**Background**
A rental firm lends drone kits to schools and youth robotics centres. Beginners find two-stick transmitters hard, so the firm wants a gesture glove: a worn controller that flies a small drone by the tilt and heading of the right hand. The same hand also sets the throttle. Units pass from pupil to pupil, get knocked about and travel in vans.

**Goals**
- Fly for 4 hours on one charge; recharge from USB-C within 4 hours.
- Show the wearer the state of charge, link and arming.
- Let the other hand stop the drone by feel.
- If the glove is pulled off or works loose, a wire breaks or the radio falls silent, the drone must land. Its 2.4 GHz receiver already lands it when packets stop.
- Let the hand close into a fist.
- Let the glove be washed between hirers.

**Constraints**
- 200 units a year. Middle price: cost matters, but less than safety and easy repair.
- Right hands of glove size L, with fingers 16 to 20 mm thick.
- At most 140 g as worn.
- Whatever is fixed on the back of the hand: at most 105 mm along the hand, 90 mm across and 45 mm high.
- 200 flying hours a year for each unit, with 15 to 30 throttle movements a minute. Anything that wears out within the year must be replaceable in the firm's workshop with hand tools.
- A hand's knock or pull of 20 N on anything that sticks out should break nothing.
- Sweat and light drizzle in use; 50 °C in a parked van.

---

## What the brief asks of the hand

Tilt and heading need a gyroscope, accelerometer and magnetometer fixed to the back of the hand. For the throttle I take the curl of the index finger, which leaves the hand free to tilt. Three cases set the rest:

- **Wear:** 30 strokes × 60 × 200 h = 360,000 strokes a year.
- **Glove off in flight:** the throttle reading must go somewhere that no finger can put it.
- **Knock:** 20 N at the end of anything long.

## Reading the finger, and where the cell goes

| Option | At the brief's limits | Result |
|---|---|---|
| Bend strip in the glove's finger | must come out before every wash | no |
| Inertial sensor on the finger | its lead flexes 360,000 times a year | no |
| Linkage to a magnetic sensor | even 70 mm from the compass, at the board's far corner, a 0.07 A m² magnet gives 10⁻⁷ × 0.07 / 0.07³ = 20 µT, about the earth's level field, and turns with the throttle | no |
| Linkage to a potentiometer | shaft, bearing and sensor in one, but the track lasts 100,000 cycles | chosen, as a wear part |
| Cell under the main board | 38 mm + 8 mm cell + 1 mm pad = 47 mm high | no |
| Cell flat beside the main box | 81 + 25 = 106 mm across | no |
| Cell in its own box, toward the fingers | 92 × 81 × 38 mm, without the moving links | chosen |

Both boxes screw to one 2 mm plate, held to the glove by a 57 × 38 mm hook-and-loop pad. Sewing them on would send the electronics to the wash.

## A linkage that gets round a fist

The hand, two links and two finger bones form a five-bar loop. One angle can't tell the two finger joints apart, but it follows their curl together, which is enough for a throttle. The long link is 84 mm between pivots, the short one 38.7 mm. In a fist the line from base pivot to elbow runs through the knuckle, so the long link arches 15 mm over it. The short link bows round the finger's middle joint.

From a stretched finger to a fist the base needs about −12 to 53°. Ledges on the housing stop it at −20 and 60°. Full throttle is at 36° at the base, or about 75° of curl over both finger joints.

A printed bridge sits on the finger, drawn down by a 5 × 90 mm elastic strap. A 20 mm finger takes π × 20 = 63 mm of it, plus a little over the bridge, so enough is left to overlap. The elbow and ring turn on 2 mm steel pins in 2.1 mm holes. Spring and sensor drag load them with only about (59 + 20) / 84 = 0.9 N.

## The throttle must fail toward landing

The potentiometer turns 300° on 2.5 V, or 8.3 mV a degree. It idles at mid-track, 1.25 V. A finger gives 1.15 to 1.69 V; the stops give 1.08 and 1.75 V. Within 25 mV of either stop, or beyond, the controller lands the drone. An open wiper reads 0 V and a broken ground about 2.4 V, so both are caught. A worn track can misread between those limits, so the controller counts strokes and refuses to arm from 100,000 until a new sensor is calibrated.

A freed link must therefore rise to its stop by itself. Sensor drag is up to 20 N mm, the weight 4, and rubbing about 1: 25 in all. A torsion spring of 0.8 mm wire gives 0.36 N mm a degree. Wound 115° at idle, it loses about 12° in settling on its arbor. At −17°, where the landing band begins, it gives (115 − 12 − 17) × 0.36 = 31 N mm. Full throttle takes 50 N mm, which bends the wire to 32 × 50 / (π × 0.8³) = 995 MPa, 360,000 times a year. Its maker must confirm that life, since a broken spring goes unnoticed until the ring is off.

No axis has a motor. The finger drives the base, and the other two joints follow.

## Four hours from 16 grams of cell

The load is 0.52 W, so 4 h takes 2.1 Wh. A 600 mAh cell holds 3.7 × 0.6 = 2.2 Wh, which is enough only while it is new and drained in full. The controller lands the drone at 3.4 V, with about a tenth left, and age takes a fifth: then it lasts 2.22 × 0.9 × 0.8 / 0.52 = 3.1 h. For 4 h it takes 2.1 / (3.7 × 0.9 × 0.8) = 0.79 Ah, so the cell has 800 mAh. It is 25 mm wide, where the smaller one is 20, and stands on edge. That makes its box 5 mm higher, at 29.6 mm, which is still lower than the main box. Charging at 255 mA takes 800 / 255 = 3.1 h plus the taper, and a thermistor blocks it outside 0 to 45 °C.

The main board lies flat in the main box. The cell and the charger board stand on either side of an upright on the plate.

## Controls found without looking

The red stop cap is 9.5 mm across, on the wrist-side wall. It lies 0.95 mm below the rim of its guard, so a table edge misses it while a fingertip reaches it. The zero button has a lower guard, and both guards stand higher than the power slide between them. A 0.96 inch display and a bar of status light face up through the lid.

## Ten plastic pieces at 200 a year

Ten moulds would not pay back at this volume, so these pieces are filament-printed. PLA starts to soften near 55 °C, too close to a hot van; PETG holds to about 70 °C.

| Piece | Material | Process, and what it asks |
|---|---|---|
| Shell | PETG | printed floor down, bush hole drilled; ledges and guards slope underneath |
| Seam band | PETG | printed flat and solid |
| Lid, bezel | PETG | printed show face down |
| Cell hood | PETG | printed roof down; bosses grow from the roof |
| Hand plate | PETG | printed flat, upright standing |
| Long and short link | PETG | printed lying and solid, so beads run along them; holes drilled |
| Elbow block, finger ring | PETG | fine layers; cheeks drilled in line |
| Return spring | stainless spring steel 301 | wound, stress-relieved |
| Light guide | acrylic | laser-cut, clear edges |
| Display gasket, cell pad | foam | laser-cut |
| Main board, charger board | FR4 | assembled, varnished against sweat |

The glove, potentiometer, display, cell, switches, strap, pins, screws and inserts are bought.

## Leads that no joint bends

No wire crosses a moving joint. The supply lead crosses the open gap between the boxes, with a grommet in the main box's wall and a cable tie inside each box to take a pull. No two plugs in one box have the same number of poles. The display's lead is about 85 mm long, so the lid can lie beside the box while it is plugged in.

## Building it, and changing the sensor

1. Fit charger, cell and their leads to the plate.
2. Fit main board, potentiometer and stop cap to the shell, then screw the shell to the plate.
3. Plug in and tie the leads; fit the hood, band and lid, with their screws from below.
4. Pin the linkage together, hook in the spring and slide the hub onto the shaft. A cross pin in the shaft's slot sets angle and depth; a set screw holds it.
5. Press the plate onto the glove and calibrate both stops.

To change the potentiometer, peel the plate off, slacken the set screw and draw off linkage and spring. Then undo the panel nut and four lid screws, unplug the sensor and take it out inward. The spare comes with its lead soldered on. Once all is back together, calibrate both stops and clear the stroke count. The cell lies behind three screws.

## Check against the brief

The model that follows still has the slender links, which hold up its release.

| Target | Verdict |
|---|---|
| 4 h flying | to be tested: a new cell drained in full gives 2.96 / 0.52 = 5.7 h, or 5.1 h with a tenth left at landing, and 5.1 × 0.8 = 4.1 h once aged |
| Charge within 4 h | to be tested: 3.1 h plus taper |
| State shown | to be tested: display and status lamps are there, but the firmware must show all three on them |
| Stop by feel | to be tried unsighted: the only large cap, 9.5 mm against the zero button's 3.5 mm, in its own guard |
| Lands on any fault | to be tested: voltages and spring allow it; the firmware must apply the limits and the stroke count, and also catch a plate that peels off with the ring still on the finger, where the link may stay between its stops |
| Fist | to be tested: the short link clears the finger by an estimated 0.3 to 0.9 mm, and may brush the sleeve if the controller sits 3 mm back or the finger is thick; the short link must then bow wider |
| Washable | met for the glove; the ring's strap is glued in and can only be wiped, so it must be made to come out |
| Size L, fingers 16 to 20 mm | glove and strap fit; a 20 mm finger is to be tested, above all in a fist |
| 140 g | **missed** if printed solid: about 57 cm³ of PETG × 1.27 = 72 g, and some 74 g for the rest, make 146 g, with stouter links to add; lid, plate and walls must be lightened, and the whole weighed |
| 105 × 90 × 45 mm | met: 92 × 81 × 38 mm, without the moving links |
| Wear parts replaceable | met with keys, a socket and a punch (the strap is changed with its ring), but the track lasts only 100,000 / (30 × 60) = 56 h to 111 h: two to four sensors a year |
| 20 N knock | **missed** by the links; their stops, the sensor's seat and the rest are to be tested |
| Sweat, drizzle | to be tested: boards are varnished, but the ports have no caps yet, and need them |
| 50 °C | to be tested: PETG softens some 20 °C higher, but may creep under the panel nut and the spring; the cell is to be confirmed with its supplier |
| 200 a year, middle price | printing suits the volume; parts and labour are still to be costed |

The knock is the main weakness. Sideways, 20 N at the elbow bends the long link to 20 × 40 / 18.5 = 43 MPa, against about 35 MPa for printed PETG. At the ring it bends the short link, just outside its elbow eye, to about 67 MPa (20 × (38.7 × cos 47° − 2.3) / 7.2), before any twist. Links can be changed from spares, the long one with its glued elbow block, since the pins can be punched out, but the brief wants nothing broken. Both must be made stouter, or of a stronger material where the fist leaves no room, and worked out for 20 N from any side, twist included; the return spring must still lift their added weight.

The linkage also stands high: with the finger stretched, the elbow pin is about 61 mm above the glove. The firm must say whether its size limits cover moving links; if they do, the linkage must become lower and shorter.

design.py (build123d, millimetres) builds the pieces and their assembly, and ends with product, the parts list, where each made piece names the folder of its shop programs. Part 1 of 3:

FILE: design.py
"""Gesture glove for flying a drone: controller, cell box and index finger linkage on a fingerless right-hand glove.

Sizes are in the controller's frame: x toward the wrist, y toward the little finger, z up from the
controller's floor, with the origin at its front corner on the thumb side.
"""
import functools
import math

from build123d import *


def polar(reach, angle, start=(0, 0)):
    return start[0] + reach * math.cos(math.radians(angle)), start[1] + reach * math.sin(math.radians(angle))


RISE = 47.5
WALL = 1.6  # of shell and hood
PLAY = 0.3  # between printed faces that only pass each other
BOND = 0.2  # gap that glue fills
LEAD_IN = 0.3
ON_BASE = (Align.CENTER, Align.CENTER, Align.MIN)
UNDER_TOP = (Align.CENTER, Align.CENTER, Align.MAX)

# M2 fasteners; the machine screws and the panel nut get a thread locker that suits plastics
SCREW_D, SCREW_HOLE = 2, 2.4
SINK_D, SINK_H = 4.48, 1.24  # head to ISO 10642
INSERT_D, INSERT_L, INSERT_HOLE_L = 3, 3, 4.2
BOSS_D = 6
LID_SCREW_L, PLATE_SCREW_L, BOARD_SCREW_L, DISPLAY_SCREW_L = 8, 5, 4, 6

# Controller: shell, seam band and lid share one outline
BOX_L, BOX_W = 55, 70
STEP_X, STEP_Y, STEP_END, FACET_Y = 27.7, -3.3, 32.4, 25
BOX_CORNERS = [(0, 0, 2), (STEP_X, 0, 0.4), (STEP_X, STEP_Y, 1.8), (STEP_END, STEP_Y, 3), (BOX_L, FACET_Y, 4), (BOX_L, BOX_W, 4), (0, BOX_W, 4)]  # x, y, radius
SHELL_H, BAND_H, LID_T = 26.6, 2.4, 2
LID_Z = SHELL_H + BAND_H
BOX_H = LID_Z + LID_T
POST_IN = WALL + PLAY + BOSS_D / 2  # the lid's bosses pass through the band and locate both between the walls
POSTS = [(POST_IN, 32), (POST_IN, BOX_W - POST_IN), (BOX_L - POST_IN, BOX_W - POST_IN), (33, 5.2)]
POST_D, POST_H, POST_BORE, POST_SEAT = 7.8, 25, 5.3, 21
BAND_OPENING = [(9.6, 9.6, 2), (38, 9.6, 2), (48.4, 22.6, 2), (48.4, 60.4, 2), (9.6, 60.4, 2)]  # clears display and light guide
PORT_X, PORT_W, PORT_H = 21, 13, 7.2  # takes the overmould of a USB-C plug, 12.35 x 6.5 at most
LEAD_Y, LEAD_Z, LEAD_SLOT, LEAD_D = 53.5, 20.4, 4, 2.5  # where the supply lead crosses between the boxes
GROMMET_HOLE, GROMMET_BORE, GROMMET_D, GROMMET_T = 5, 3, 8, 1.5
TIE_W, TIE_T, TIE_HEAD = 2.5, 1, (5, 4.7, 3.6)  # a tie behind each wall takes a pull on the lead

# Display bezel
BEZEL_H, BEZEL_EDGE, BEZEL_RIM = 3, 1, 0.7  # and the radii round its outside and its openings
BEZEL_X0, BEZEL_X1, BEZEL_TAB_X, BEZEL_Y0, BEZEL_TAB_Y, BEZEL_Y1 = 17.5, 47, 50, 13.8, 46.6, 58.8
BEZEL_CORNERS = [(BEZEL_X0, BEZEL_Y0, 2), (38.5, BEZEL_Y0, 2), (BEZEL_X1, 26, 2), (BEZEL_X1, BEZEL_TAB_Y, 0.3), (BEZEL_TAB_X, BEZEL_TAB_Y, 2.4),
                 (BEZEL_TAB_X, BEZEL_Y1, 2.4), (BEZEL_X0, BEZEL_Y1, 2.4)]
WINDOW_X, WINDOW_Y, WINDOW_L, WINDOW_W, WINDOW_SLOPE, WINDOW_LAND = 28.2, 31, 16, 27, 2.4, 0.5
LAMP_X, LAMP_Y, LAMP_SLOT_L, LAMP_SLOT_W = 37, 52.7, 21, 4.4
SLIT_X, SLIT_L, SLIT_W = 24.3, 11, 0.5
BEZEL_PEGS, PEG_D, PEG_L = [(21, 53), (42.5, WINDOW_Y)], 2.6, 1.6
GUIDE_T, GUIDE_TOP, GUIDE_SHOULDER, GUIDE_FOOT, GUIDE_Z = 2, 18, 21, 6, 7.6  # light guide over the status lamps

# 0.96 inch OLED module
OLED_L, OLED_W, OLED_T, OLED_HOLE_IN = 27.8, 27.3, 1.2, 2
GLASS_L, GLASS_W, GLASS_T = 19.3, 26.7, 2.3
VIEW_L, VIEW_W, VIEW_FLARE = 12.5, 23.5, 1.4
GASKET_T, GASKET_SET = 3, 2.1
OLED_X, OLED_Z = WINDOW_X + 2, LID_Z - GASKET_SET - GLASS_T - OLED_T
OLED_HOLES = [(i * (OLED_L / 2 - OLED_HOLE_IN), j * (OLED_W / 2 - OLED_HOLE_IN)) for i in (-1, 1) for j in (-1, 1)]
OLED_BOSS_D, OLED_PILOT, TIP_ROOM, GLASS_ROOM = 4.2, 1.6, 0.6, 0.55
OLED_PADS = [(1.5 - OLED_L / 2, 2.54 * (k - 1.5)) for k in range(4)]

# Main board
BOARD_T, BOARD_Z, BOARD_HOLE = 1.6, 4.4, 2.2
BOARD_TOP = BOARD_Z + BOARD_T
BOARD_X0, BOARD_X1, BOARD_Y0, BOARD_Y1 = 13, 52.8, 2, 65
WING_X, WING_Y, ANTENNA_Y = 8.5, 38, 58.5  # the radio's antenna stands on a tongue of its own
BOARD_CORNERS = [(BOARD_X0, BOARD_Y0), (28.5, BOARD_Y0), (28.5, 11), (39.5, 11), (BOARD_X1, 27), (BOARD_X1, ANTENNA_Y),
                 (34, ANTENNA_Y), (34, BOARD_Y1), (BOARD_X0, BOARD_Y1), (BOARD_X0, ANTENNA_Y), (WING_X, ANTENNA_Y), (WING_X, WING_Y), (BOARD_X0, WING_Y)]
BOARD_R = 1
BOARD_SCREWS = [(16.5, 17), (44, 22.5), (41.5, 45)]  # the solder joints miss their bosses all along the board's way
BOARD_WAY = (-3.6, 2.6)  # it is lowered this far off its place, then slid under the sensor's pad and into the rear wall
USB_W, USB_H, USB_L = 8.94, 3.26, 7.3  # USB-C receptacle
USB_LEGS = [(i * 4.32, y, length) for i in (-1, 1) for y, length in ((3.13, 1.7), (-1.05, 1.2))]
USB_PEGS = [(-2.89, 2.6), (2.89, 2.6)]
PORT_AT = (PORT_X, WALL + 0.1 + USB_L / 2)
PH_PITCH, PH_HOLE, PH_H, PH_MATED, PH_SIDE_H, PH_SIDE_L = 2, 0.75, 6, 8, 4.8, 6.25  # JST PH
SUPPLY_AT, SENSOR_AT, DISPLAY_AT = (18, 39), (33, 22), (42, 35)
CELL_POLES, SENSOR_POLES, SUPPLY_POLES, DISPLAY_POLES = 3, 3, 4, 5  # no two plugs in one box are alike; the display's fifth pole is empty
BUTTON_YS, BUTTON_D, BUTTON_Z, BUTTON_FACE, BUTTON_TIP, BUTTON_TRAVEL = (32.2, 53.4), 3.5, 4, 2.6, 5.85, 0.25
BUTTON_PINS = [(i * x, y, d) for i in (-1, 1) for x, y, d in ((2.25, 0, 1), (3.5, 2.49, 1.3))]
SWITCH_Y, SWITCH_L, SWITCH_W, SWITCH_H, SWITCH_LEVER, SWITCH_TRAVEL = 42.8, 8.6, 4.4, 4.5, 4, 2
SWITCH_PINS = [(-4.1, 0, 1.5), (-2, 0, 0.9), (0, 0, 0.9), (2, 0, 0.9), (4.1, 0, 1.5)]
BUTTON_X, SWITCH_X = BOARD_X1 - BUTTON_FACE, BOARD_X1 - SWITCH_H / 2 - 0.1

# Guards on the rear wall, which stand higher than the buttons in them and the power switch between them
GUARD_W, GUARD_H, GUARD_EDGE = 12.6, 13.6, 0.5
ARM_GUARD, ZERO_GUARD, ZERO_WELL_D = 3, 2, 9.6  # how far they stand out, and the mouth of the zero button's funnel
STOP_CAP_D, STOP_CAP_L, STOP_CAP_FACE = 9.5, 3.6, 1  # on the arm button, so that a fingertip knows it

# Cell box
HOOD_X0, HOOD_X1, HOOD_Y0, HOOD_Y1, HOOD_H = -30, -1, 5, 60, 29.6
NOTCH_X, NOTCH_Y = -6.5, 50
HOOD_CORNERS = [(HOOD_X0, HOOD_Y0, 0.8), (HOOD_X1, HOOD_Y0, 0.8), (HOOD_X1, NOTCH_Y, 0.8), (NOTCH_X, NOTCH_Y, 0.4), (NOTCH_X, HOOD_Y1, 4), (HOOD_X0, HOOD_Y1, 0.8)]
HOOD_SCREWS = [(-26.6, 8.4), (-26.6, 56.6), (-4.4, 46.6)]
HOOD_WAY = 1.8  # it is lowered this far toward the thumb, then slid over the socket
HOOD_SLOT_Y, HOOD_SLOT_W, HOOD_SLOT_FLARE = LEAD_Y + HOOD_WAY / 2, LEAD_D + HOOD_WAY + 1, 1  # clears the supply lead at both ends of that slide
HOOD_SEAM_X, HOOD_SEAM_W, HOOD_SEAM_DEPTH = HOOD_X0 + 1.2, 0.5, 0.3  # seam round the front wall
LUG_Y, LUG_W, LUG_OUT, LUG_Z = 11, 6, 4.2, 16.5  # thumb lug on the front wall
CHARGE_Z, CHARGE_W, CHARGE_H = 12, 9.5, 3.8  # opening for USB-C

# Charger board, upright, with sizes along y and z
CHARGER_X = -9.5
CHARGER_Y0, CHARGER_Y1, CHARGER_H = HOOD_Y0 + 1.3, 36, 20.4
CHARGER_RIB_Y = 18
CHARGER_SCREWS = [(CHARGER_RIB_Y, CHARGE_Z + k * 6.2) for k in (-1, 1)]
CHARGE_AT = (HOOD_Y0 + USB_L / 2, CHARGE_Z)  # its mouth is flush with the wall, so that a plug seats
CELL_PLUG_AT, OUT_PLUG_AT = [(CHARGER_Y1 - PH_SIDE_L, CHARGE_Z + z) for z in (-5.5, 4.5)]

# Hand plate, cell and fastener tape
PLATE_T = 2
PLATE_CORNERS = [(HOOD_X0, HOOD_Y0, 0.8), (22, HOOD_Y0, 4), (50, 32, 4), (50, HOOD_Y1, 4), (HOOD_X0, HOOD_Y1, 0.8)]
PLATE_SCREWS = [(7.5, 9.5), (7.5, 55.5), (37, 50)]
PLATE_PEGS = [(7, 20), (40, 32)]
FLOOR_BOSS_H = 4
RIB_H, UPRIGHT_H, UPRIGHT_Y0, UPRIGHT_Y1 = 2.6, 21.8, 9, 38
UPRIGHT_X = CHARGER_X - RIB_H - WALL
FENCE_X, FENCE_Y, FENCE_T, FENCE_L = -9.2, 44.2, 2.4, 4  # keeps both leads from under the hood's rear boss
SHIELD_L, SHIELD_RIB = 8.4, 4  # covers the hood's slot below the supply lead
CELL_T, CELL_W, CELL_L, CELL_END, CELL_Y, CELL_Z, CELL_LEAD_Z = 8, 25, 37, 4.5, 8.5, 13.5, 11  # its lead leaves a little below the middle
CELL_PAD_T, CELL_PAD_L, CELL_PAD_W = 1, 26, 15
TAPE_X, TAPE_Y, TAPE_L, TAPE_W, TAPE_T = 5.5, 33, 57, 38, 1
KEY_HOLE = 5  # lets a key through plate and tape to the lid screw above them

# Potentiometer, 16 mm, with an M7 x 0.75 bush and a split shaft of 18 splines
POT_SHAFT, POT_LEN, POT_SPLINE_L, POT_SPLINES = 6, 15, 7, 18
POT_D, POT_DEPTH, POT_BUSH, POT_BUSH_L = 16.5, 8.5, 7, 7
POT_NUT, POT_NUT_T, POT_PANEL, POT_HOLE, POT_TAB = 10, 2, 2, 7.2, 7.8
POT_WASHER_D, POT_WASHER_T = 11.6, 0.5  # spreads the nut's load on the printed wall
POT_LUG, POT_REACH, POT_LUG_Z = 5, 17.5, -3.55
POT_ANGLE = 0
POT_WELL_D, POT_WELL, POT_PAD_D = 15.4, 2, 19  # the nut is sunk in the wall, with room for its socket
POT_Y = POT_WELL + POT_PANEL

# Return spring, round the nut in its well. It winds tighter as the finger curls, by 0.36 N mm a degree: 30 N mm at the lift stop,
# 37 at idle, 50 at full throttle (0.6 N at the elbow) and 59 at the curl stop. So it lifts a freed linkage
# against its weight (4 N mm) and the potentiometer's drag (20 at most)
SPRING_WIRE, SPRING_R, SPRING_TURNS, SPRING_PITCH, SPRING_FREE = 0.8, 6.7, 4.3, 0.85, 115  # as it sits at idle, wound up by SPRING_FREE degrees before it settles on washer and arbor
SPRING_START, SPRING_LEG, SPRING_SLOT = 285, 7, 1.2  # the straight leg leaves the coil at this angle, and lies in a slot of the wall
SPRING_BEND, SPRING_HOOK, SPRING_HOLE = 1.6, 1.8, 1  # the other end turns along the axis, into a hole of the long link
SPRING_SEAT, SPRING_ARBOR, SPRING_HOOD = 1.8, 11.4, 18  # depth of the link's groove for the coil, and the diameters within it and over it
SPRING_END = SPRING_START + 360 * SPRING_TURNS
SPRING_Y = POT_WELL - SPRING_WIRE / 2 - SPRING_LEG * SPRING_PITCH / (2 * math.pi * SPRING_R)  # the leg's tip rests on the slot's floor

# Linkage, seen from the thumb side; positive angles curl the finger
J1_RANGE, J2_RANGE, J3_RANGE = (-20, 60), (-55, 45), (-60, 130)  # from a stretched finger to a fist they need -12 to 53, -31 to 22 and -45 to 116
LONG_L, LONG_SAG, LONG_ANGLE = 84, 15, -16
SHORT_L, SHORT_ANGLE = 38.7, 70.3
LONG_DEPTH, ROOT_DEPTH, ROOT_T, SHORT_DEPTH = 4.8, 6, 5.6, 4.2
KNEE_REACH, KNEE_ANGLE, KNEE_R = 32, 133, 15
LINK_T, LINK_Y, SIDE_PLAY = 3.2, -1, 0.25
HUB_D, HUB_L, HUB_RELIEF_D, HUB_RELIEF_L = 12, 9, 7.6, 2.2
HUB_BORE = 6.03
ROOT_BLEND, ROOT_RAMP = 16, (8, 22)  # the arch flares into the hub, and between these distances from it thickens by the depth of the spring's groove
GRUB_L, GRUB_Z = 3, 5.8  # M2 set screw in an insert under the hub; it bears beside the cross pin, which keeps the split shaft from closing
KEY_D, KEY_L, KEY_BORE = 1, 10, 1.05  # cross pin, glued in the hub: the shaft's slot clocks it, and the slot's floor stops it
KEY_Z = LINK_Y - POT_Y + POT_LEN - POT_SPLINE_L + KEY_D / 2
PIN_D, PIN_L, PIN_OVER, PIN_TIGHT, PIN_FREE = 2, 12, 2.15, 1.984, 2.1  # ISO 8741 grooved pins, driven into through holes of a 5/64 inch drill
STOP_R, CURL_STOP, LIFT_STOP = 8, (211, 11.5, 5.6), (0, 17, 11.6)  # ledges that stop J1: angle, outer radius and foot
HORN_R, HORN_ANGLE = 11.4, 22  # lug and horn that land on them
EYE_R, FOOT_R, TIP_R = 3.1, 2.4, 0.6
TAIL_L, TAIL_W = 4.4, 4.2  # stops J2 when folded
ROOF_FRONT, ROOF_BACK, ROOF_UNDER, ROOF_TOP, CHEEK_T, CHEEK_LOW = -7, 12, 3.6, 5.5, 1.5, 1.2  # elbow block
CAP_D, CAP_L, ROOF_EDGE = 6.4, 3, 0.6
GROOVES, GROOVE_PITCH, GROOVE_W, GROOVE_DEPTH = 7, 1.4, 0.5, 0.3
RING_AHEAD, RING_DROP, RING_TILT = 2.8, 13.3, 11  # from the pin to the middle of the ring
BRIDGE_L, BRIDGE_FRONT, BRIDGE_BACK, BRIDGE_TOP, BRIDGE_LOW, GABLE = 15, -6.8, 2.5, 2.5, -6.4, 2.4
SOLE_R, SOLE_T, STRAP_ROOM = 8.4, 1, 0.2  # the bridge rests on the finger with a sole, over which the strap runs
STRAP_W, STRAP_T, STRAP_L = 5, 1.3, 90  # the ring's band; it closes on itself under the finger, and fits fingers 14 to 22 across
STRAP_R, STRAP_LAP = 8.2, (170, 270)  # as drawn tight on this finger, and the angles between which its ends overlap
ARC_ANGLE = 2 * math.degrees(math.atan(2 * LONG_SAG / LONG_L))  # between the long link's chord and its ends
BLOCK_ANGLE = LONG_ANGLE + ARC_ANGLE
KEY_ANGLE = POT_ANGLE - LONG_ANGLE  # of the cross pin, from the long link's chord
NEAR_CHEEK, FAR_CHEEK = LINK_T + BOND, -LINK_T - 2 * SIDE_PLAY  # inner faces, from the long link's inner face toward the thumb
SHORT_Y = LINK_Y + SIDE_PLAY + LINK_T / 2
J1 = (11, 18)
J2 = polar(-LONG_L, LONG_ANGLE, J1)
J3 = polar(-SHORT_L, SHORT_ANGLE, J2)
KNEE = polar(KNEE_REACH, KNEE_ANGLE)
SHIN_ANGLE = SHORT_ANGLE + math.degrees(math.atan2(KNEE[1], KNEE[0] + SHORT_L))  # of the short link where it leaves the ring

# The wearer's hand, in rows of x, y, z, width, height and fullness (2 is an ellipse)
PALM = [(-48, 39, -17, 64, 19, 2.8), (-30, 42, -18, 80, 25, 3.1), (-12, 43, -19.5, 86, 28, 3.3), (10, 43, -21.5, 86, 32, 3.3),
        (35, 43, -24, 84, 37, 3.1), (55, 45, -24.5, 81, 39, 2.8), (72, 49, -24, 80, 40, 2.6), (84, 55, -24, 81, 41, 2.5)]
FOREARM = [PALM[-1], (96, 63, -23.5, 81, 43, 2.4), (112, 74, -23, 82, 44, 2.3)]
INDEX = [(-116, 0, -14.5, 13, 11, 2.2), (-98, 0.5, -11, 16.5, 15, 2.2), (-87, 0.85, -9.4, 16.5, 16.8, 2), (-81, 0.85, -8.2, 16.5, 16.8, 2),
         (-68, 4.5, -7.5, 21, 20, 2.1), (-54, 6.5, -10.5, 21, 20.5, 2.2), (-34, 10, -16, 24, 21, 2.3), (-10, 15, -19, 29, 25, 2.3), (14, 22, -21, 24, 22, 2.3)]
MIDDLE = [(-120, 28.5, -12, 14, 12, 2.2), (-100, 31.5, -12, 18, 16, 2.2), (-74, 32.5, -12, 22, 20, 2.2), (-62, 33, -12.5, 22, 20, 2.2),
          (-40, 34, -15.5, 21, 20, 2.2), (-15, 36, -18, 20, 19, 2.2)]
THIRD = [(-111, 60.5, -6, 13, 11, 2.2), (-91, 62.5, -6, 17, 15, 2.2), (-68, 64, -7, 21, 19, 2.2), (-54, 63, -9, 21, 19, 2.2),
         (-34, 60, -15, 23, 20, 2.2), (-10, 57, -18, 20, 19, 2.2)]
LITTLE = [(-89, 100, -4, 14, 11, 2.2), (-68, 93, -5, 17, 15, 2.2), (-49, 87, -7, 20, 18, 2.2), (-38, 84, -9, 19, 18, 2.2),
          (-18, 78, -15, 21, 20, 2.2), (8, 70, -20, 20, 20, 2.2)]
THUMB_PLANE = Plane(Pos(-11, -32, -30) * Rot(0, 0, 30) * Rot(16, 0, 0))
THUMB = [(-39, 5, 0, 14, 12, 2.2), (-28, 6, 0, 17, 15, 2.2), (-14, 4, 0, 21, 20, 2.2), (0, 1, 0, 21, 21, 2.2), (12, -1, 0, 21, 22, 2.2), (21, 3, 0, 32, 25, 2.2),
         (31, 13, 0, 54, 29, 2.3), (46, 15, 0, 54, 32, 2.4), (64, 14, 1, 46, 32, 2.4), (80, 15, 1, 36, 28, 2.3), (90, 20, 1, 20, 18, 2.1)]
FINGER_TIP, THUMB_TIP, PALM_TIP = 9, 11, 14
KNUCKLE, KNUCKLE_BALL, MIDDLE_JOINT, MIDDLE_BALL = (-34, 10, -16), 9.5, (-68, 4.5, -7.5), 9.4
WRIST, WRIST_BALL = PALM[-1][:3], 20
INDEX_SIDE = 20  # the cleft between index and middle finger

# Glove
EASE, CLOTH = 0.4, 1.1
OUTSIDE = EASE + CLOTH
INDEX_HEM, MIDDLE_HEM, THIRD_HEM, LITTLE_HEM, CUFF_X, CUFF_W, BAND_W = -54, -62, -54, -38, 64, 6, 9
SEAM_PLANE = Plane(Rot(40, 0, 0))  # the seams are laid out facing the thumb side of the back
BACK_SEAM = [(-45, 11), (-41.5, 3), (-39, -3), (-34, -7), (-26, -8.5), (-14, -9), (-7, -4), (-2, 3), (6, 8)]
THUMB_SEAM = [(-14, -42), (-1, -35), (8, -29), (14, -23.5), (19, -15), (24, -7), (29, -1)]
WRIST_SEAM = [THUMB_SEAM[-1], (43, -3), (53, 0), (60, -4), (80, -4)]
SIDE_SEAM = [(-70, -17), (-25, -25), (80, -30)]  # x and z, where back and palm meet
TAB_CORNERS, TAB_T = [(44, 13, 3), (66, 16, 2), (72, 90, 2), (58, 90, 2), (56.5, 30, 3), (44, 18, 1)], 2.2
LABEL_CORNERS, LABEL_T = [(45.5, 14.5, 1), (60, 15.5, 1), (61.5, 42, 1), (57.5, 42, 1), (57.5, 28.5, 1), (45.5, 17.3, 1)], 0.7
LABEL_GROOVES, LABEL_GROOVE_W = (18.5, 23, 27.5, 32, 36.5), 0.6  # y of each
TAB_BINDING, TAB_BINDING_T = [(62, 16.4, 0.6), (65.4, 16.8, 0.6), (71.4, 80, 0.6), (67.6, 80, 0.6)], 0.6
WRIST_BINDING, WRIST_BINDING_D = [(36, 1), (44, 2.4), (52, 3.6), (58, 1.6), (61.5, -3.5), (62.3, -11)], 3.2
THUMB_WELT, THUMB_WELT_D = [(30, -1.2), (37, -2.4), (43, -2.4), (52, -0.2), (57, -2.6), (59, -7), (59.4, -12)], 1.6
SIDE_WELT_L, SIDE_WELT_D, BAND_EDGE = 19, 0.9, 0.36  # seam of each finger's side strip, and the share of the finger's width by which it lies toward the thumb
PALM_PADS, PAD_T = [(-12, 46, 22, 56), (36, 58, 40, 30)], 2  # x, y, length, width
STITCH_D, STITCH_PITCH, STITCH_ROWS = 0.55, 2.8, (1.2, 2.8)
SLEEVE_SEAM_END, BACK_SEAM_RUN = 0.3, (0.33, 0.85)  # shares of the back seam that are stitched on the sleeve and on the back


# ---------------------------------------------------------------- shared features

def outline(corners, inset=0):
    """A polygon of (x, y, radius) corners, or what lies so far inside it."""
    with BuildSketch() as shape:
        Polygon(*[c[:2] for c in corners], align=None)
        for x, y, radius in corners:
            if radius:
                fillet(shape.vertices().sort_by_distance((x, y))[0], radius)
        if inset:
            offset(amount=-inset)
    return shape.sketch


def level(z):
    return Plane.XY.offset(z)


def places(points, z=0):
    return [(x, y, z) for x, y in points]


def sink_from_below(points, z, depth):
    """Countersunk M2 holes whose heads face down at z."""
    with Locations(*places(points, z)):
        Cone(SINK_D / 2, SCREW_D / 2, SINK_H, align=ON_BASE, mode=Mode.SUBTRACT)
        Cylinder(SCREW_HOLE / 2, depth, align=ON_BASE, mode=Mode.SUBTRACT)


def bore(d, z0, z1, mouths=()):
    """A hole along z at the current locations, with a lead-in at each of the mouths' heights."""
    with Locations((0, 0, z0)):
        Cylinder(d / 2, z1 - z0, align=ON_BASE, mode=Mode.SUBTRACT)
    for z in mouths:
        with Locations(Location((0, 0, z), (0 if z == z0 else 180, 0, 0))):
            Cone(d / 2 + LEAD_IN, d / 2, LEAD_IN, align=ON_BASE, mode=Mode.SUBTRACT)


def beside(point, y, angle=0):
    """The place of a linkage piece: its x and y lie in the side view, its z points to the thumb."""
    return Location(Plane.XZ.offset(-y)) * Pos(*point) * Rot(0, 0, angle)


# ---------------------------------------------------------------- controller

def stop_ledge(angle, reach, foot):
    """Stands out of the thumb-side wall as far as the step, with its top on a radius of J1 and its underside sloped."""
    inner, outer = polar(STOP_R, angle, J1), polar(reach, angle, J1)
    with BuildPart() as ledge:
        with BuildSketch(Plane.XZ.offset(-WALL)):
            Polygon(inner, outer, (outer[0], foot), (inner[0], foot), align=None)
        extrude(amount=WALL - STEP_Y, dir=(0, -1, 0))
        chamfer(ledge.edges().group_by(Axis.Z)[0].sort_by(Axis.Y)[0], -STEP_Y)
    return ledge.part


def guard(y, proud):
    """A pad round a button on the rear wall, with its underside sloped."""
    inner, face, low, high = BOX_L - WALL / 2, BOX_L + proud, BOARD_TOP + BUTTON_Z - GUARD_H / 2, BOARD_TOP + BUTTON_Z + GUARD_H / 2
    with BuildPart() as pad:
        with BuildSketch(Plane.XZ.offset(-y)):
            Polygon((inner, low - 0.8 * proud), (BOX_L, low - 0.8 * proud), (face, low), (face, high), (inner, high), align=None)
        extrude(amount=GUARD_W / 2, both=True)
        chamfer(pad.faces().sort_by(Axis.X)[-1].edges().sort_by(Axis.Z)[1:], GUARD_EDGE)
    return pad.part


def make_shell():
    arm, zero = (Plane.YZ.offset(BOX_L) * Pos(y, BOARD_TOP + BUTTON_Z) for y in BUTTON_YS)
    seat_slope = (POST_BORE - SINK_D) / 2
    with BuildPart() as shell:
        extrude(outline(BOX_CORNERS), SHELL_H)
        chamfer(shell.faces().sort_by(Axis.Z)[0].edges(), LEAD_IN)
        extrude(level(WALL) * outline(BOX_CORNERS, WALL), SHELL_H, mode=Mode.SUBTRACT)
        with Locations(beside(J1, WALL)):  # pad behind the potentiometer's well
            Cone(POT_PAD_D / 2, POT_PAD_D / 2 + POT_Y - WALL, POT_Y - WALL, align=UNDER_TOP)
        extrude(outline(BOX_CORNERS), SHELL_H, mode=Mode.INTERSECT)
        add([stop_ledge(*CURL_STOP), stop_ledge(*LIFT_STOP), *map(guard, BUTTON_YS, (ARM_GUARD, ZERO_GUARD))])
        for points, d, high in ((POSTS, POST_D, POST_H), (BOARD_SCREWS, BOSS_D, BOARD_Z), (PLATE_SCREWS, BOSS_D, FLOOR_BOSS_H)):
            with Locations(*places(points, WALL)):
                Cylinder(d / 2, high - WALL, align=ON_BASE)
        with Locations(*POSTS):
            bore(POST_BORE, 0, POST_SEAT - seat_slope, mouths=[0])
        with Locations(*places(POSTS, POST_SEAT)):  # the countersink runs on into the bore, so that no ledge is printed in the air
            Cone(POST_BORE / 2, SINK_D / 2, seat_slope, align=UNDER_TOP, mode=Mode.SUBTRACT)
        sink_from_below(POSTS, POST_SEAT, POST_H - POST_SEAT)
        with Locations(*BOARD_SCREWS):
            bore(INSERT_D, 0, BOARD_Z)
        with Locations(*PLATE_SCREWS):
            bore(INSERT_D, 0, FLOOR_BOSS_H)
        with Locations(*PLATE_PEGS):
            bore(PEG_D + 2 * PLAY, 0, WALL, mouths=[0])
        with Locations(beside(J1, 0)):
            bore(POT_WELL_D, -POT_WELL, 0)
            bore(POT_HOLE, -POT_Y, -POT_WELL, mouths=[-POT_Y])
        with Locations(beside(J1, POT_Y, POT_ANGLE) * Pos(0, POT_TAB)):  # notch for the potentiometer's tab
            Box(3, 2, POT_PANEL, align=ON_BASE, mode=Mode.SUBTRACT)
        with Locations(beside(J1, POT_WELL, SPRING_START) * Pos(SPRING_R + SPRING_WIRE / 2)):  # slot for the spring's leg
            Box(SPRING_SLOT, SPRING_LEG + 2 * PLAY, POT_WELL, align=(Align.MAX, Align.MAX, Align.MIN), mode=Mode.SUBTRACT)
        with BuildSketch(Plane.XZ):  # programming port
            with Locations((PORT_X, BOARD_TOP + USB_H / 2)):
                RectangleRounded(PORT_W, PORT_H, 2)
        extrude(amount=-POT_Y, mode=Mode.SUBTRACT)
        with Locations((PORT_X + BOARD_WAY[0] / 2, WALL, BOARD_Z)):  # room for the socket as the board slides in
            Box(USB_W - BOARD_WAY[0] + 2 * PLAY, POT_Y, BOARD_T + USB_H + PLAY, align=(Align.CENTER, Align.MIN, Align.MIN), mode=Mode.SUBTRACT)
        with Locations(arm):  # well for the stop cap
            bore(STOP_CAP_D + 2 * PLAY, -WALL - PLAY, ARM_GUARD)
        with Locations(zero):  # funnel round the zero button
            bore(BUTTON_D + 0.8, -WALL, 0)
            Cone(ZERO_WELL_D / 2 - ZERO_GUARD, ZERO_WELL_D / 2, ZERO_GUARD, align=ON_BASE, mode=Mode.SUBTRACT)
        with BuildSketch(Plane.YZ.offset(BOX_L)):  # power switch
            with Locations((SWITCH_Y, BOARD_TOP + SWITCH_W / 2)):
                Rectangle(SWITCH_TRAVEL + 3, 2.5)
        extrude(amount=-WALL, mode=Mode.SUBTRACT)
        with BuildSketch(Plane.YZ):  # the supply lead's grommet is pushed in from above
            with Locations((LEAD_Y, LEAD_Z)):
                Circle(GROMMET_HOLE / 2)
                Rectangle(LEAD_SLOT, SHELL_H - LEAD_Z, align=(Align.CENTER, Align.MIN))
        extrude(amount=WALL, mode=Mode.SUBTRACT)
    return shell.part


def make_seam_band():
    with BuildPart() as band:
        extrude(outline(BOX_CORNERS), BAND_H)
        extrude(outline(BAND_OPENING), BAND_H, mode=Mode.SUBTRACT)
        with Locations(*POSTS):
            bore(BOSS_D + 2 * PLAY, 0, BAND_H)
    return band.part


def make_lid():
    boss_z, oled_z = POST_H - LID_Z, OLED_Z + OLED_T - LID_Z
    oled_holes = [(OLED_X + x, WINDOW_Y + y) for x, y in OLED_HOLES]
    with BuildPart() as lid:
        extrude(outline(BOX_CORNERS), LID_T)
        chamfer(lid.faces().sort_by(Axis.Z)[-1].edges(), LEAD_IN)
        with Locations(*POSTS):
            Cylinder(BOSS_D / 2, -boss_z, align=UNDER_TOP)
        chamfer(lid.edges().group_by(Axis.Z)[0], LEAD_IN)
        with Locations(*POSTS):
            bore(INSERT_D, boss_z, boss_z + LID_SCREW_L - (POST_H - POST_SEAT) + TIP_ROOM)
        with Locations(*oled_holes):
            Cylinder(OLED_BOSS_D / 2, -oled_z, align=UNDER_TOP)
            bore(OLED_PILOT, oled_z, oled_z + DISPLAY_SCREW_L - OLED_T + TIP_ROOM)
        with Locations((OLED_X, WINDOW_Y, oled_z)):  # flats on these bosses clear the display's glass
            Box(GLASS_L + 2 * GLASS_ROOM, 2 * GLASS_W, GLASS_T + GLASS_ROOM, align=ON_BASE, mode=Mode.SUBTRACT)
        with Locations((WINDOW_X, WINDOW_Y)):
            Box(VIEW_L, VIEW_W, LID_T, align=ON_BASE, mode=Mode.SUBTRACT)
        chamfer(lid.faces().sort_by(Axis.Z)[-1].inner_wires()[0].edges(), VIEW_FLARE)
        with Locations((LAMP_X, LAMP_Y + GUIDE_T / 2)):  # rib to which the light guide is glued
            Box(GUIDE_TOP, WALL, -boss_z, align=(Align.CENTER, Align.MIN, Align.MAX))
        with BuildSketch():
            with Locations((LAMP_X, LAMP_Y - BOND / 2)):  # the guide's glue seals this slot all round
                Rectangle(GUIDE_TOP + 2 * BOND, GUIDE_T + BOND)
            with Locations(*BEZEL_PEGS):
                Circle(PEG_D / 2 + PLAY)
        extrude(amount=LID_T, mode=Mode.SUBTRACT)
    return lid.part


def make_bezel():
    with BuildPart() as bezel:
        extrude(outline(BEZEL_CORNERS), BEZEL_H)
        fillet(bezel.faces().sort_by(Axis.Z)[-1].edges(), BEZEL_EDGE)
        with BuildSketch(Plane.XZ.offset(-WINDOW_Y)):  # window, with its wrist side laid back
            front, back = WINDOW_X - WINDOW_L / 2, WINDOW_X + WINDOW_L / 2
            Polygon((front, 0), (back, 0), (back, WINDOW_LAND), (back + WINDOW_SLOPE, BEZEL_H), (front, BEZEL_H), align=None)
        extrude(amount=WINDOW_W / 2, both=True, mode=Mode.SUBTRACT)
        with Locations((LAMP_X, LAMP_Y)):
            Box(LAMP_SLOT_L, LAMP_SLOT_W, BEZEL_H, align=ON_BASE, mode=Mode.SUBTRACT)
        fillet([edge for rim in bezel.faces().sort_by(Axis.Z)[-1].inner_wires() for edge in rim.edges()], BEZEL_RIM)
        with Locations((SLIT_X, BEZEL_Y1 - SLIT_L / 2)):
            Box(SLIT_W, SLIT_L, BEZEL_H, align=ON_BASE, mode=Mode.SUBTRACT)
        with Locations(*BEZEL_PEGS):
            Cylinder(PEG_D / 2, PEG_L, align=UNDER_TOP)
        chamfer(bezel.edges().group_by(Axis.Z)[0], LEAD_IN)
    return bezel.part


def light_guide_corners():
    """From its foot up; the shoulders stop under the lid."""
    top, shoulder = BOX_H - GUIDE_Z, LID_Z - GUIDE_Z
    half = [(GUIDE_FOOT / 2, 0), (GUIDE_SHOULDER / 2, shoulder - 2), (GUIDE_SHOULDER / 2, shoulder), (GUIDE_TOP / 2, shoulder), (GUIDE_TOP / 2, top)]
    return half + [(-x, y) for x, y in reversed(half)]


def make_light_guide():
    with BuildPart() as guide:
        with BuildSketch():
            Polygon(*light_guide_corners(), align=None)
        extrude(amount=GUIDE_T)
    return guide.part


def make_display_gasket():
    with BuildPart() as gasket:
        with BuildSketch():
            RectangleRounded(GLASS_L, GLASS_W, 1)
            with Locations((WINDOW_X - OLED_X, 0)):
                RectangleRounded(VIEW_L, VIEW_W, 0.5, mode=Mode.SUBTRACT)
        extrude(amount=GASKET_T)
    return gasket.part


def ph_pins(poles):
    return [(PH_PITCH * (k - (poles - 1) / 2), 0, PH_HOLE) for k in range(poles)]


def lead_holes(at, turn, holes=(), usb=False):
    """Holes for the leads of one part, in the open sketch of a board."""
    with Locations(Location((*at, 0), turn)):
        for x, y, d in holes:
            with Locations((x, y)):
                Circle(d / 2, mode=Mode.SUBTRACT)
        for x, y, length in USB_LEGS if usb else ():
            with Locations((x, y)):
                SlotOverall(length, 0.6, rotation=90, mode=Mode.SUBTRACT)
        for x, y in USB_PEGS if usb else ():
            with Locations((x, y)):
                Circle(0.65 / 2, mode=Mode.SUBTRACT)


def make_main_board():
    with BuildPart() as board:
        with BuildSketch():
            add(outline([(x, y, BOARD_R) for x, y in BOARD_CORNERS]))
            with Locations(*BOARD_SCREWS):
                Circle(BOARD_HOLE / 2, mode=Mode.SUBTRACT)
            lead_holes(PORT_AT, 0, usb=True)
            lead_holes(SUPPLY_AT, 0, ph_pins(SUPPLY_POLES))
            lead_holes(SENSOR_AT, 0, ph_pins(SENSOR_POLES))
            lead_holes(DISPLAY_AT, 90, ph_pins(DISPLAY_POLES))
            lead_holes((SWITCH_X, SWITCH_Y), 90, SWITCH_PINS)
            for y in BUTTON_YS:
                lead_holes((BUTTON_X, y), 90, BUTTON_PINS)
        extrude(amount=BOARD_T)
    return board.part


# ---------------------------------------------------------------- cell box and hand plate

def make_cell_hood():
    with BuildPart() as hood:
        extrude(outline(HOOD_CORNERS), HOOD_H)
        chamfer(hood.faces().sort_by(Axis.Z)[-1].edges(), LEAD_IN)
        extrude(outline(HOOD_CORNERS, WALL), HOOD_H - WALL, mode=Mode.SUBTRACT)
        with BuildSketch(Plane.YZ.offset(HOOD_SEAM_X)):
            with Locations(((HOOD_Y0 + HOOD_Y1) / 2, 0)):
                for inset, mode in ((-HOOD_SEAM_DEPTH, Mode.ADD), (HOOD_SEAM_DEPTH, Mode.SUBTRACT)):
                    Rectangle(HOOD_Y1 - HOOD_Y0 - 2 * inset, HOOD_H - inset, align=(Align.CENTER, Align.MIN), mode=mode)
            chamfer(vertices().group_by(Axis.Y)[-2], LEAD_IN)
        extrude(amount=HOOD_SEAM_W / 2, both=True, mode=Mode.SUBTRACT)
        with BuildSketch(Plane.XZ.offset(-LUG_Y)):
            with Locations((HOOD_X0, LUG_Z)):
                Polygon((0, 1.2 * LUG_OUT), (-LUG_OUT, 0), (0, -LUG_OUT), align=None)
        extrude(amount=LUG_W / 2, both=True)
        with Locations(*HOOD_SCREWS):
            Cylinder(BOSS_D / 2, HOOD_H - WALL, align=ON_BASE)
            bore(INSERT_D, 0, INSERT_HOLE_L)
        with BuildSketch(Plane.XZ.offset(-HOOD_Y0)):  # charging port
            with Locations((CHARGER_X + BOARD_T + USB_H / 2, CHARGE_Z)):
                RectangleRounded(CHARGE_H, CHARGE_W, 1.4)
        extrude(amount=-WALL, mode=Mode.SUBTRACT)
        with Locations((CHARGER_X - PLAY, CHARGER_Y0 - PLAY)):  # groove for the charger's edge
            Box(BOARD_T + 2 * PLAY, WALL, HOOD_H - WALL, align=Align.MIN, mode=Mode.SUBTRACT)
        with BuildSketch(Plane.YZ.offset(NOTCH_X)):  # the hood comes down over the supply lead, and the slot vents the charger
            with Locations((HOOD_SLOT_Y, 0)):
                RectangleRounded(HOOD_SLOT_W, 2 * LEAD_Z + LEAD_SLOT, LEAD_D / 2)
                Trapezoid(HOOD_SLOT_W + 2 * HOOD_SLOT_FLARE, 3 * HOOD_SLOT_FLARE, 65, align=(Align.CENTER, Align.MIN))
        extrude(amount=-2 * WALL, mode=Mode.SUBTRACT)
    return hood.part


def make_hand_plate():
    with BuildPart() as plate:
        extrude(outline(PLATE_CORNERS), -PLATE_T)
        chamfer(plate.faces().sort_by(Axis.Z)[0].edges(), LEAD_IN)
        with Locations(*PLATE_PEGS):
            Cylinder(PEG_D / 2, PEG_L, align=ON_BASE)
        chamfer(plate.edges().group_by(Axis.Z)[-1], LEAD_IN)
        with Locations((UPRIGHT_X, UPRIGHT_Y0)):  # carries the cell on its front and the charger on its back
            Box(WALL, UPRIGHT_Y1 - UPRIGHT_Y0, UPRIGHT_H, align=Align.MIN)
        with Locations((CHARGER_X - RIB_H / 2, CHARGER_RIB_Y)):
            Box(RIB_H, BOSS_D, UPRIGHT_H, align=ON_BASE)
        with Locations((CHARGER_X - RIB_H / 2, CHARGER_Y1 - 1)):  # backs the board behind its sockets
            Box(RIB_H, WALL, UPRIGHT_H, align=ON_BASE)
        with BuildSketch():
            with Locations((FENCE_X, FENCE_Y)):
                SlotOverall(FENCE_L, FENCE_T, rotation=90)
        extrude(amount=UPRIGHT_H)
        with Locations((NOTCH_X + PLAY, NOTCH_Y + PLAY)):
            Box(WALL, SHIELD_L, LEAD_Z - LEAD_D / 2 - PLAY, align=Align.MIN)
            Box(SHIELD_RIB, WALL, LEAD_Z - LEAD_D / 2 - PLAY, align=Align.MIN)
        for x in (HOOD_X0 + 1.5 * WALL + PLAY, HOOD_X1 - 1.5 * WALL - PLAY):  # rails that guide the hood
            with Locations((x, (HOOD_Y0 + NOTCH_Y) / 2)):
                Box(WALL, 22, 1.2, align=ON_BASE)
        with Locations(*[Plane.YZ.offset(CHARGER_X) * Pos(*p) for p in CHARGER_SCREWS]):
            bore(INSERT_D, 0.8 - RIB_H - WALL, 0)
        sink_from_below(HOOD_SCREWS + PLATE_SCREWS, -PLATE_T, PLATE_T)
        with Locations(POSTS[0]):
            bore(KEY_HOLE, -PLATE_T, 0)
    return plate.part


def make_charger_board():
    with BuildPart() as board:
        with BuildSketch():
            with Locations(((CHARGER_Y0 + CHARGER_Y1) / 2, CHARGE_Z)):
                RectangleRounded(CHARGER_Y1 - CHARGER_Y0, CHARGER_H, BOARD_R)
            with Locations(*CHARGER_SCREWS):
                Circle(BOARD_HOLE / 2, mode=Mode.SUBTRACT)
            lead_holes(CHARGE_AT, -90, usb=True)
            lead_holes(CELL_PLUG_AT, 90, ph_pins(CELL_POLES))
            lead_holes(OUT_PLUG_AT, 90, ph_pins(SUPPLY_POLES))
        extrude(amount=BOARD_T)
    return board.part


def make_cell_pad():
    with BuildPart() as pad:
        with BuildSketch():
            RectangleRounded(CELL_PAD_L, CELL_PAD_W, 1)
        extrude(amount=CELL_PAD_T)
    return pad.part


# ---------------------------------------------------------------- linkage

def spring_eye():
    """Where the spring's hook stands in the long link; it bears on the side of the hole."""
    return polar(SPRING_BEND + (SPRING_HOLE - SPRING_WIRE) / 2, SPRING_END - LONG_ANGLE + 90, polar(SPRING_R, SPRING_END - LONG_ANGLE))


def make_long_link():
    """Its hub lies at the origin and its elbow on -x."""
    lug, horn = CURL_STOP[0] - J1_RANGE[1] - LONG_ANGLE, LIFT_STOP[0] - J1_RANGE[0] - LONG_ANGLE  # faces that meet the shell's ledges
    root, eye = 180 - ARC_ANGLE, (-LONG_L, 0)
    thick, (ramp_top, ramp_foot), horn_t = ROOT_T + SPRING_SEAT, ROOT_RAMP, LINK_T + SPRING_SEAT
    with BuildPart() as link:
        with BuildSketch():
            with BuildLine():
                inner, outer = (ThreePointArc(polar(side * ROOT_DEPTH / 2, root - 90), (-LONG_L / 2, LONG_SAG + side * (ROOT_DEPTH + LONG_DEPTH) / 4),
                                              polar(side * LONG_DEPTH / 2, ARC_ANGLE + 90, eye)) for side in (-1, 1))
                Line(inner @ 0, outer @ 0)
                Line(inner @ 1, outer @ 1)
            make_face()
            Circle(HUB_D / 2)
            fillet(vertices().sort_by_distance(polar(HUB_D / 2, root - 30))[0], ROOT_BLEND)
            with Locations(Location((*eye, 0), ARC_ANGLE)):
                Circle(EYE_R)
                add(outline([(-EYE_R, 0, 0), (2.5 * EYE_R, 0, 0), (2 * EYE_R, ROOF_UNDER - BOND, TIP_R), (-EYE_R, ROOF_UNDER - BOND, 3 * TIP_R)]))  # flat to which the elbow block is glued
        extrude(amount=thick)
        with BuildSketch(Plane.XZ):  # it thins from the hub to the elbow block
            Polygon((-ramp_foot, ROOT_T), (-ramp_top, thick), (-LONG_L - ROOF_BACK, thick), (-LONG_L - ROOF_BACK, LINK_T), (-LONG_L + ROOF_BACK, LINK_T), align=None)
        extrude(amount=2 * LONG_SAG, both=True, mode=Mode.SUBTRACT)
        with BuildSketch():
            Circle(SPRING_HOOD / 2)  # hood over the spring, from horn to lug
            Polygon((0, 0), *[polar(SPRING_HOOD, angle) for angle in (horn, (horn + lug) / 2, lug)], align=None, mode=Mode.INTERSECT)
            Polygon((0, 0), polar(2 * HORN_R, root + 15), polar(HORN_R, lug), align=None)
            add(outline([(0, 0, 0), (*polar(HORN_R, horn), TIP_R), (*polar(HORN_R, horn + HORN_ANGLE), 2 * TIP_R), (*polar(HUB_D / 2, horn + 4 * HORN_ANGLE), 0)]))
        extrude(amount=horn_t)
        Cylinder(HUB_D / 2, HUB_L, align=ON_BASE)
        fillet(link.edges().sort_by(Axis.Z)[-1], 1)
        with BuildSketch():  # groove for the spring's coil
            Circle(POT_WELL_D / 2)
            Circle(SPRING_ARBOR / 2, mode=Mode.SUBTRACT)
        extrude(amount=SPRING_SEAT, mode=Mode.SUBTRACT)
        with Locations((*spring_eye(), SPRING_SEAT)):  # its mouth clears the bend of the hook
            bore(SPRING_HOLE, 0, LINK_T)
            Cone(SPRING_HOLE / 2 + 2 * LEAD_IN, SPRING_HOLE / 2, 2 * LEAD_IN, align=ON_BASE, mode=Mode.SUBTRACT)
        bore(HUB_BORE, 0, HUB_L)
        bore(HUB_RELIEF_D, 0, HUB_RELIEF_L)  # clears the potentiometer's bush
        with Locations((0, 0, HUB_RELIEF_L)):
            Cone(HUB_RELIEF_D / 2, HUB_BORE / 2, (HUB_RELIEF_D - HUB_BORE) / 2, align=ON_BASE, mode=Mode.SUBTRACT)
        with Locations(Rot(0, 0, KEY_ANGLE) * Pos(0, 0, KEY_Z) * Rot(0, 90, 0)):
            bore(KEY_BORE, -KEY_L / 2, HUB_D)
        with Locations(Rot(0, 0, KEY_ANGLE) * Pos(0, 0, GRUB_Z) * Rot(90, 0, 0)):
            bore(INSERT_D, 0, HUB_D)
        with Locations(eye):
            bore(PIN_TIGHT, 0, LINK_T, mouths=[0])
    return link.part


def make_return_spring():
    """A right-hand coil up z, as it sits at idle: the leg for the wall starts on +x, and the hook for the link ends it."""
    with BuildPart() as spring:
        with BuildLine() as path:
            coil = Helix(SPRING_PITCH, SPRING_PITCH * SPRING_TURNS, SPRING_R)
            leg = Line(coil @ 0 - (coil % 0) * SPRING_LEG, coil @ 0)
            bend = TangentArc(coil @ 1, coil @ 1 + (coil % 1 + Vector(0, 0, 1)) * SPRING_BEND, tangent=coil % 1)
            Line(bend @ 1, bend @ 1 + (bend % 1) * SPRING_HOOK)
        with BuildSketch(Plane(leg @ 0, z_dir=leg % 0)):
            Circle(SPRING_WIRE / 2)
        sweep(path=path.wire())
    return spring.part

def make_elbow_block():
    """A saddle over the long link's end and the short link's eye; its roof stops the elbow both ways. The pin alone locates it, and glue fills the gap to the long link."""
    near, far = NEAR_CHEEK + CHEEK_T, FAR_CHEEK - CHEEK_T
    opened = SHORT_ANGLE + KNEE_ANGLE - BLOCK_ANGLE + J2_RANGE[0]
    with BuildPart() as block:
        with BuildSketch(level(far)):
            add(outline([(ROOF_FRONT, CHEEK_LOW, 0.8), (2 * EYE_R, CHEEK_LOW, 2), (ROOF_BACK, ROOF_UNDER - 1, 1), (ROOF_BACK, ROOF_TOP, 1.8), (ROOF_FRONT, ROOF_TOP, 0.8)]))
            Circle(CAP_D / 2 + 0.2)
        extrude(amount=near - far)
        fillet(block.faces().sort_by(Axis.Y)[-1].edges().filter_by(Axis.X), ROOF_EDGE)
        with Locations((0, ROOF_UNDER, FAR_CHEEK)):
            Box(3 * ROOF_BACK, 3 * ROOF_TOP, NEAR_CHEEK - FAR_CHEEK, align=(Align.CENTER, Align.MAX, Align.MIN), mode=Mode.SUBTRACT)
        with Locations(Location((0, 0, FAR_CHEEK), opened)):
            with Locations((0, -SHORT_DEPTH / 2)):
                Box(ROOF_BACK, 3 * SHORT_DEPTH, -FAR_CHEEK, align=Align.MIN, mode=Mode.SUBTRACT)
        with Locations((0, 0, near)):
            Cylinder(CAP_D / 2, CAP_L, align=ON_BASE)
        fillet(block.edges().sort_by(Axis.Z)[-1], 1.2)
        with Locations(*[(ROOF_BACK - 3 - k * GROOVE_PITCH, ROOF_TOP, far) for k in range(GROOVES)]):
            Box(GROOVE_W, 2 * GROOVE_DEPTH, near - far, align=ON_BASE, mode=Mode.SUBTRACT)
        bore(PIN_FREE, far, FAR_CHEEK, mouths=[far])
        bore(PIN_TIGHT, NEAR_CHEEK, near + CAP_L)
    return block.part


def make_short_link():
    """Its elbow eye lies at the origin and its foot on -x."""
    foot = (-SHORT_L, 0)
    tail = BLOCK_ANGLE - SHORT_ANGLE - J2_RANGE[1] + math.degrees(math.asin((ROOF_UNDER - TAIL_W / 2) / TAIL_L))
    with BuildPart() as link:
        with BuildSketch():
            with BuildLine() as spine:
                FilletPolyline((0, 0), KNEE, foot, radius=KNEE_R)
            trace(spine.line, SHORT_DEPTH)
            Circle(EYE_R)
            SlotCenterPoint(polar(TAIL_L / 2, tail), (0, 0), TAIL_W)  # meets the block's roof when folded
            with Locations(foot):
                Circle(FOOT_R)
        extrude(amount=LINK_T)
        with Locations((0, 0), foot):
            bore(PIN_FREE, 0, LINK_T, mouths=[0, LINK_T])
    return link.part


def make_finger_ring():
    """The ring's bridge, with two gabled cheeks. Its pin lies along z at the origin, the finger along x below it."""
    front, back = (SHIN_ANGLE - RING_TILT - end for end in J3_RANGE)
    seats = [polar(reach, angle, polar(SHORT_DEPTH / 2, angle + side)) for angle, side, reaches in ((front, 90, (BRIDGE_L, 0)), (back, -90, (0, BRIDGE_L))) for reach in reaches]
    with BuildPart() as ring:
        with BuildSketch():
            add(outline([(BRIDGE_FRONT, BRIDGE_LOW, 0.6), (BRIDGE_BACK - 0.6 * GABLE, BRIDGE_LOW, 0.6), (BRIDGE_BACK, BRIDGE_LOW + 1.5 * GABLE, GABLE), (BRIDGE_BACK, BRIDGE_TOP, GABLE),
                         (BRIDGE_FRONT + GABLE, BRIDGE_TOP, 0.6), (BRIDGE_FRONT, BRIDGE_TOP - 1.5 * GABLE, 0.6)]))
        extrude(amount=BRIDGE_L / 2, both=True)
        chamfer([edge for face in ring.faces().filter_by(Plane.XY) for edge in face.edges()], LEAD_IN)
        with Locations(Plane.YZ * Pos(-RING_DROP, 0)):
            bore(2 * SOLE_R, BRIDGE_FRONT, BRIDGE_BACK, mouths=[BRIDGE_FRONT, BRIDGE_BACK])
        with BuildSketch(Plane.YZ.offset(-RING_AHEAD)):  # tunnel for the strap
            with Locations((-RING_DROP, 0)):
                Circle(SOLE_R + SOLE_T + STRAP_T + STRAP_ROOM)
                Circle(SOLE_R + SOLE_T, mode=Mode.SUBTRACT)
        extrude(amount=STRAP_W / 2 + STRAP_ROOM, both=True, mode=Mode.SUBTRACT)
        with BuildSketch():  # fork; the short link lands on the ends of its floor
            Polygon(*seats, (0, BRIDGE_L), align=None)
            Circle(FOOT_R + PLAY)
            with Locations((-RING_AHEAD, SOLE_R + SOLE_T + STRAP_T / 2 - RING_DROP)):
                Rectangle(STRAP_W + 2 * STRAP_ROOM, BRIDGE_L, align=(Align.CENTER, Align.MIN))
        extrude(amount=LINK_T / 2 + SIDE_PLAY, both=True, mode=Mode.SUBTRACT)
        bore(PIN_FREE, -BRIDGE_L / 2, 0, mouths=[-BRIDGE_L / 2])
        bore(PIN_TIGHT, 0, BRIDGE_L / 2)
    return ring.part


def make_ring_strap():
    """Closed round the finger, which lies along z, and over the bridge's sole on +x."""
    sole = SOLE_R + SOLE_T
    leaves = math.degrees(math.acos((RING_DROP + BRIDGE_LOW) / sole))
    lands = leaves + math.degrees(math.acos(STRAP_R / sole))
    with BuildSketch() as held:
        with BuildLine():
            over = ThreePointArc(polar(sole, -leaves), (sole, 0), polar(sole, leaves))
            under = ThreePointArc(polar(STRAP_R, lands), (-STRAP_R, 0), polar(STRAP_R, -lands))
            Line(over @ 1, under @ 0)
            Line(under @ 1, over @ 0)
        make_face()
    with BuildPart() as strap:
        with BuildSketch():
            Circle(STRAP_R + 2 * STRAP_T)
            Polygon((0, 0), *[polar(2 * sole, angle) for angle in STRAP_LAP], align=None, mode=Mode.INTERSECT)
            offset(held.sketch, STRAP_T, mode=Mode.ADD)
            add(held.sketch, mode=Mode.SUBTRACT)
        extrude(amount=STRAP_W / 2, both=True)
    return strap.part


# ---------------------------------------------------------------- bought units

def make_pot_body():
    with BuildPart() as body:
        Cylinder(POT_D / 2, POT_DEPTH, align=UNDER_TOP)
        fillet(body.edges().sort_by(Axis.Z)[0], 0.8)
        with Locations((0, 2.5 - POT_REACH / 2, -2.6)):  # the track's board, with three lugs
            Box(3 * POT_LUG - 1, POT_REACH - 5, 1.4)
        with Locations(*[(k * POT_LUG, -POT_REACH / 2, POT_LUG_Z) for k in (-1, 0, 1)]):
            Box(2.2, POT_REACH, 0.5)
        Cylinder(POT_BUSH / 2, POT_BUSH_L, align=ON_BASE)
        chamfer(body.edges().sort_by(Axis.Z)[-1], 0.3)
        with Locations((POT_TAB, 0, 0.5)):
            Box(0.9, 2.4, 2)
        bore(POT_SHAFT + 0.12, -1.5, POT_BUSH_L)
    return body.part


def make_pot_shaft():
    with BuildPart() as shaft:
        with Locations((0, 0, POT_LEN)):
            Cylinder(POT_SHAFT / 2, POT_LEN + 1.4, align=UNDER_TOP)
        chamfer(shaft.edges().sort_by(Axis.Z)[-1], 0.5)
        with Locations((0, 0, POT_LEN - POT_SPLINE_L / 2)):
            Box(2 * POT_SHAFT, KEY_D, POT_SPLINE_L, mode=Mode.SUBTRACT)
            with PolarLocations(POT_SHAFT / 2, POT_SPLINES):
                Box(0.5, 0.4, POT_SPLINE_L, mode=Mode.SUBTRACT)
    return shaft.part


def make_pot_nut():
    with BuildPart() as nut:
        with BuildSketch():
            RegularPolygon(POT_NUT / 2, 6, major_radius=False)
        extrude(amount=POT_NUT_T)
        bore(POT_BUSH, 0, POT_NUT_T)
    return nut.part


def make_pot_washer():
    with BuildPart() as washer:
        Cylinder(POT_WASHER_D / 2, POT_WASHER_T, align=ON_BASE)
        bore(POT_HOLE, 0, POT_WASHER_T)
    return washer.part


def make_display_board():
    with BuildPart() as board:
        with BuildSketch():
            RectangleRounded(OLED_L, OLED_W, 1)
            with Locations(*OLED_HOLES):
                Circle(BOARD_HOLE / 2, mode=Mode.SUBTRACT)
        extrude(amount=OLED_T)
    return board.part


def make_display_glass():
    with BuildPart() as glass:
        Box(GLASS_L, GLASS_W, GLASS_T, align=ON_BASE)
    return glass.part


def make_cell():
    with BuildPart() as cell:
        Box(CELL_L, CELL_W, CELL_T, align=(Align.MIN, Align.CENTER, Align.MAX))
        fillet(cell.edges().filter_by(Axis.X), 0.3 * CELL_T)
    return cell.part


def make_cell_protection():
    with BuildPart() as board:
        with Locations((CELL_L, 0, -CELL_T / 2)):
            Box(CELL_END, CELL_W - 1.5, CELL_T / 2, align=(Align.MIN, Align.CENTER, Align.CENTER))
        fillet(board.faces().sort_by(Axis.X)[-1].edges(), 0.5)
    return board.part


def make_usb_socket():
    """Stands on the board, with its mouth toward -y."""
    with BuildPart() as socket:
        with BuildSketch(Plane.XZ):
            with Locations((0, USB_H / 2)):
                RectangleRounded(USB_W, USB_H, 1.2)
        extrude(amount=USB_L / 2, both=True)
        with BuildSketch(Plane.XZ.offset(USB_L / 2)):
            with Locations((0, USB_H / 2)):
                RectangleRounded(8.34, 2.56, 1)
                Rectangle(6.7, 0.7, mode=Mode.SUBTRACT)
        extrude(amount=-6.2, mode=Mode.SUBTRACT)
        for x, y, length in USB_LEGS:
            with Locations((x, y, 0.2)):
                Box(0.3, length - 0.5, 2.4)
    return socket.part


def pins(holes):
    for x, y, d in holes:
        with Locations((x, y, 0.5)):
            Box(d / 2, d / 2, BOARD_T + 2, align=UNDER_TOP)


def plug_place(side_entry):
    """Where a PH plug's wire face lies on its socket; the plug reaches from there along -z."""
    return Pos(0, -PH_SIDE_L - 2, PH_SIDE_H / 2) * Rot(90, 0, 0) if side_entry else Pos(0, -0.55, PH_MATED)


def ph_nose(poles, tight=0, mode=Mode.ADD):
    """The keyed nose of a PH plug."""
    Box(PH_PITCH * poles + 0.8 + tight, 3 + tight, 6.8, align=UNDER_TOP, mode=mode)
    with Locations((0, 1.6)):
        Box(PH_PITCH * (poles - 1), 0.4, 6.8, align=UNDER_TOP, mode=mode)


def make_ph_socket(poles, side_entry=False):
    with BuildPart() as socket:
        with Locations((0, 1.35 if side_entry else 1.7)):
            Box(PH_PITCH * poles + 1.9, *((PH_SIDE_L + 1.35, PH_SIDE_H) if side_entry else (4.5, PH_H)), align=(Align.CENTER, Align.MAX, Align.MIN))
        pins(ph_pins(poles))
        with Locations(plug_place(side_entry)):
            ph_nose(poles, mode=Mode.SUBTRACT)
    return socket.part


def make_ph_plug(poles):
    with BuildPart() as plug:
        ph_nose(poles, tight=0.04)
        Box(PH_PITCH * poles + 1.8, 4.2, 1.2, align=UNDER_TOP)
    return plug.part


def make_button_body():
    """Right-angle tactile switch; its plunger points to -y."""
    with BuildPart() as body:
        with Locations((0, -BUTTON_FACE)):
            Box(7.4, 3.6, BUTTON_Z + 3, align=(Align.CENTER, Align.MIN, Align.MIN))
        with Locations((-3.5, 2), (3.5, 2)):
            Box(0.4, 3, BUTTON_Z, align=ON_BASE)
        pins(BUTTON_PINS)
        with Locations(Plane.XZ.offset(BUTTON_FACE) * Pos(0, BUTTON_Z)):
            bore(BUTTON_D + 0.1, -1 - BUTTON_TRAVEL, 0)
    return body.part


def make_button_plunger():
    with BuildPart() as plunger:
        with Locations(Plane.XZ.offset(BUTTON_TIP) * Pos(0, BUTTON_Z)):
            Cylinder(BUTTON_D / 2, BUTTON_TIP - BUTTON_FACE + 1, align=UNDER_TOP)
        chamfer(plunger.faces().sort_by(Axis.Y)[0].edges(), 0.2)
    return plunger.part
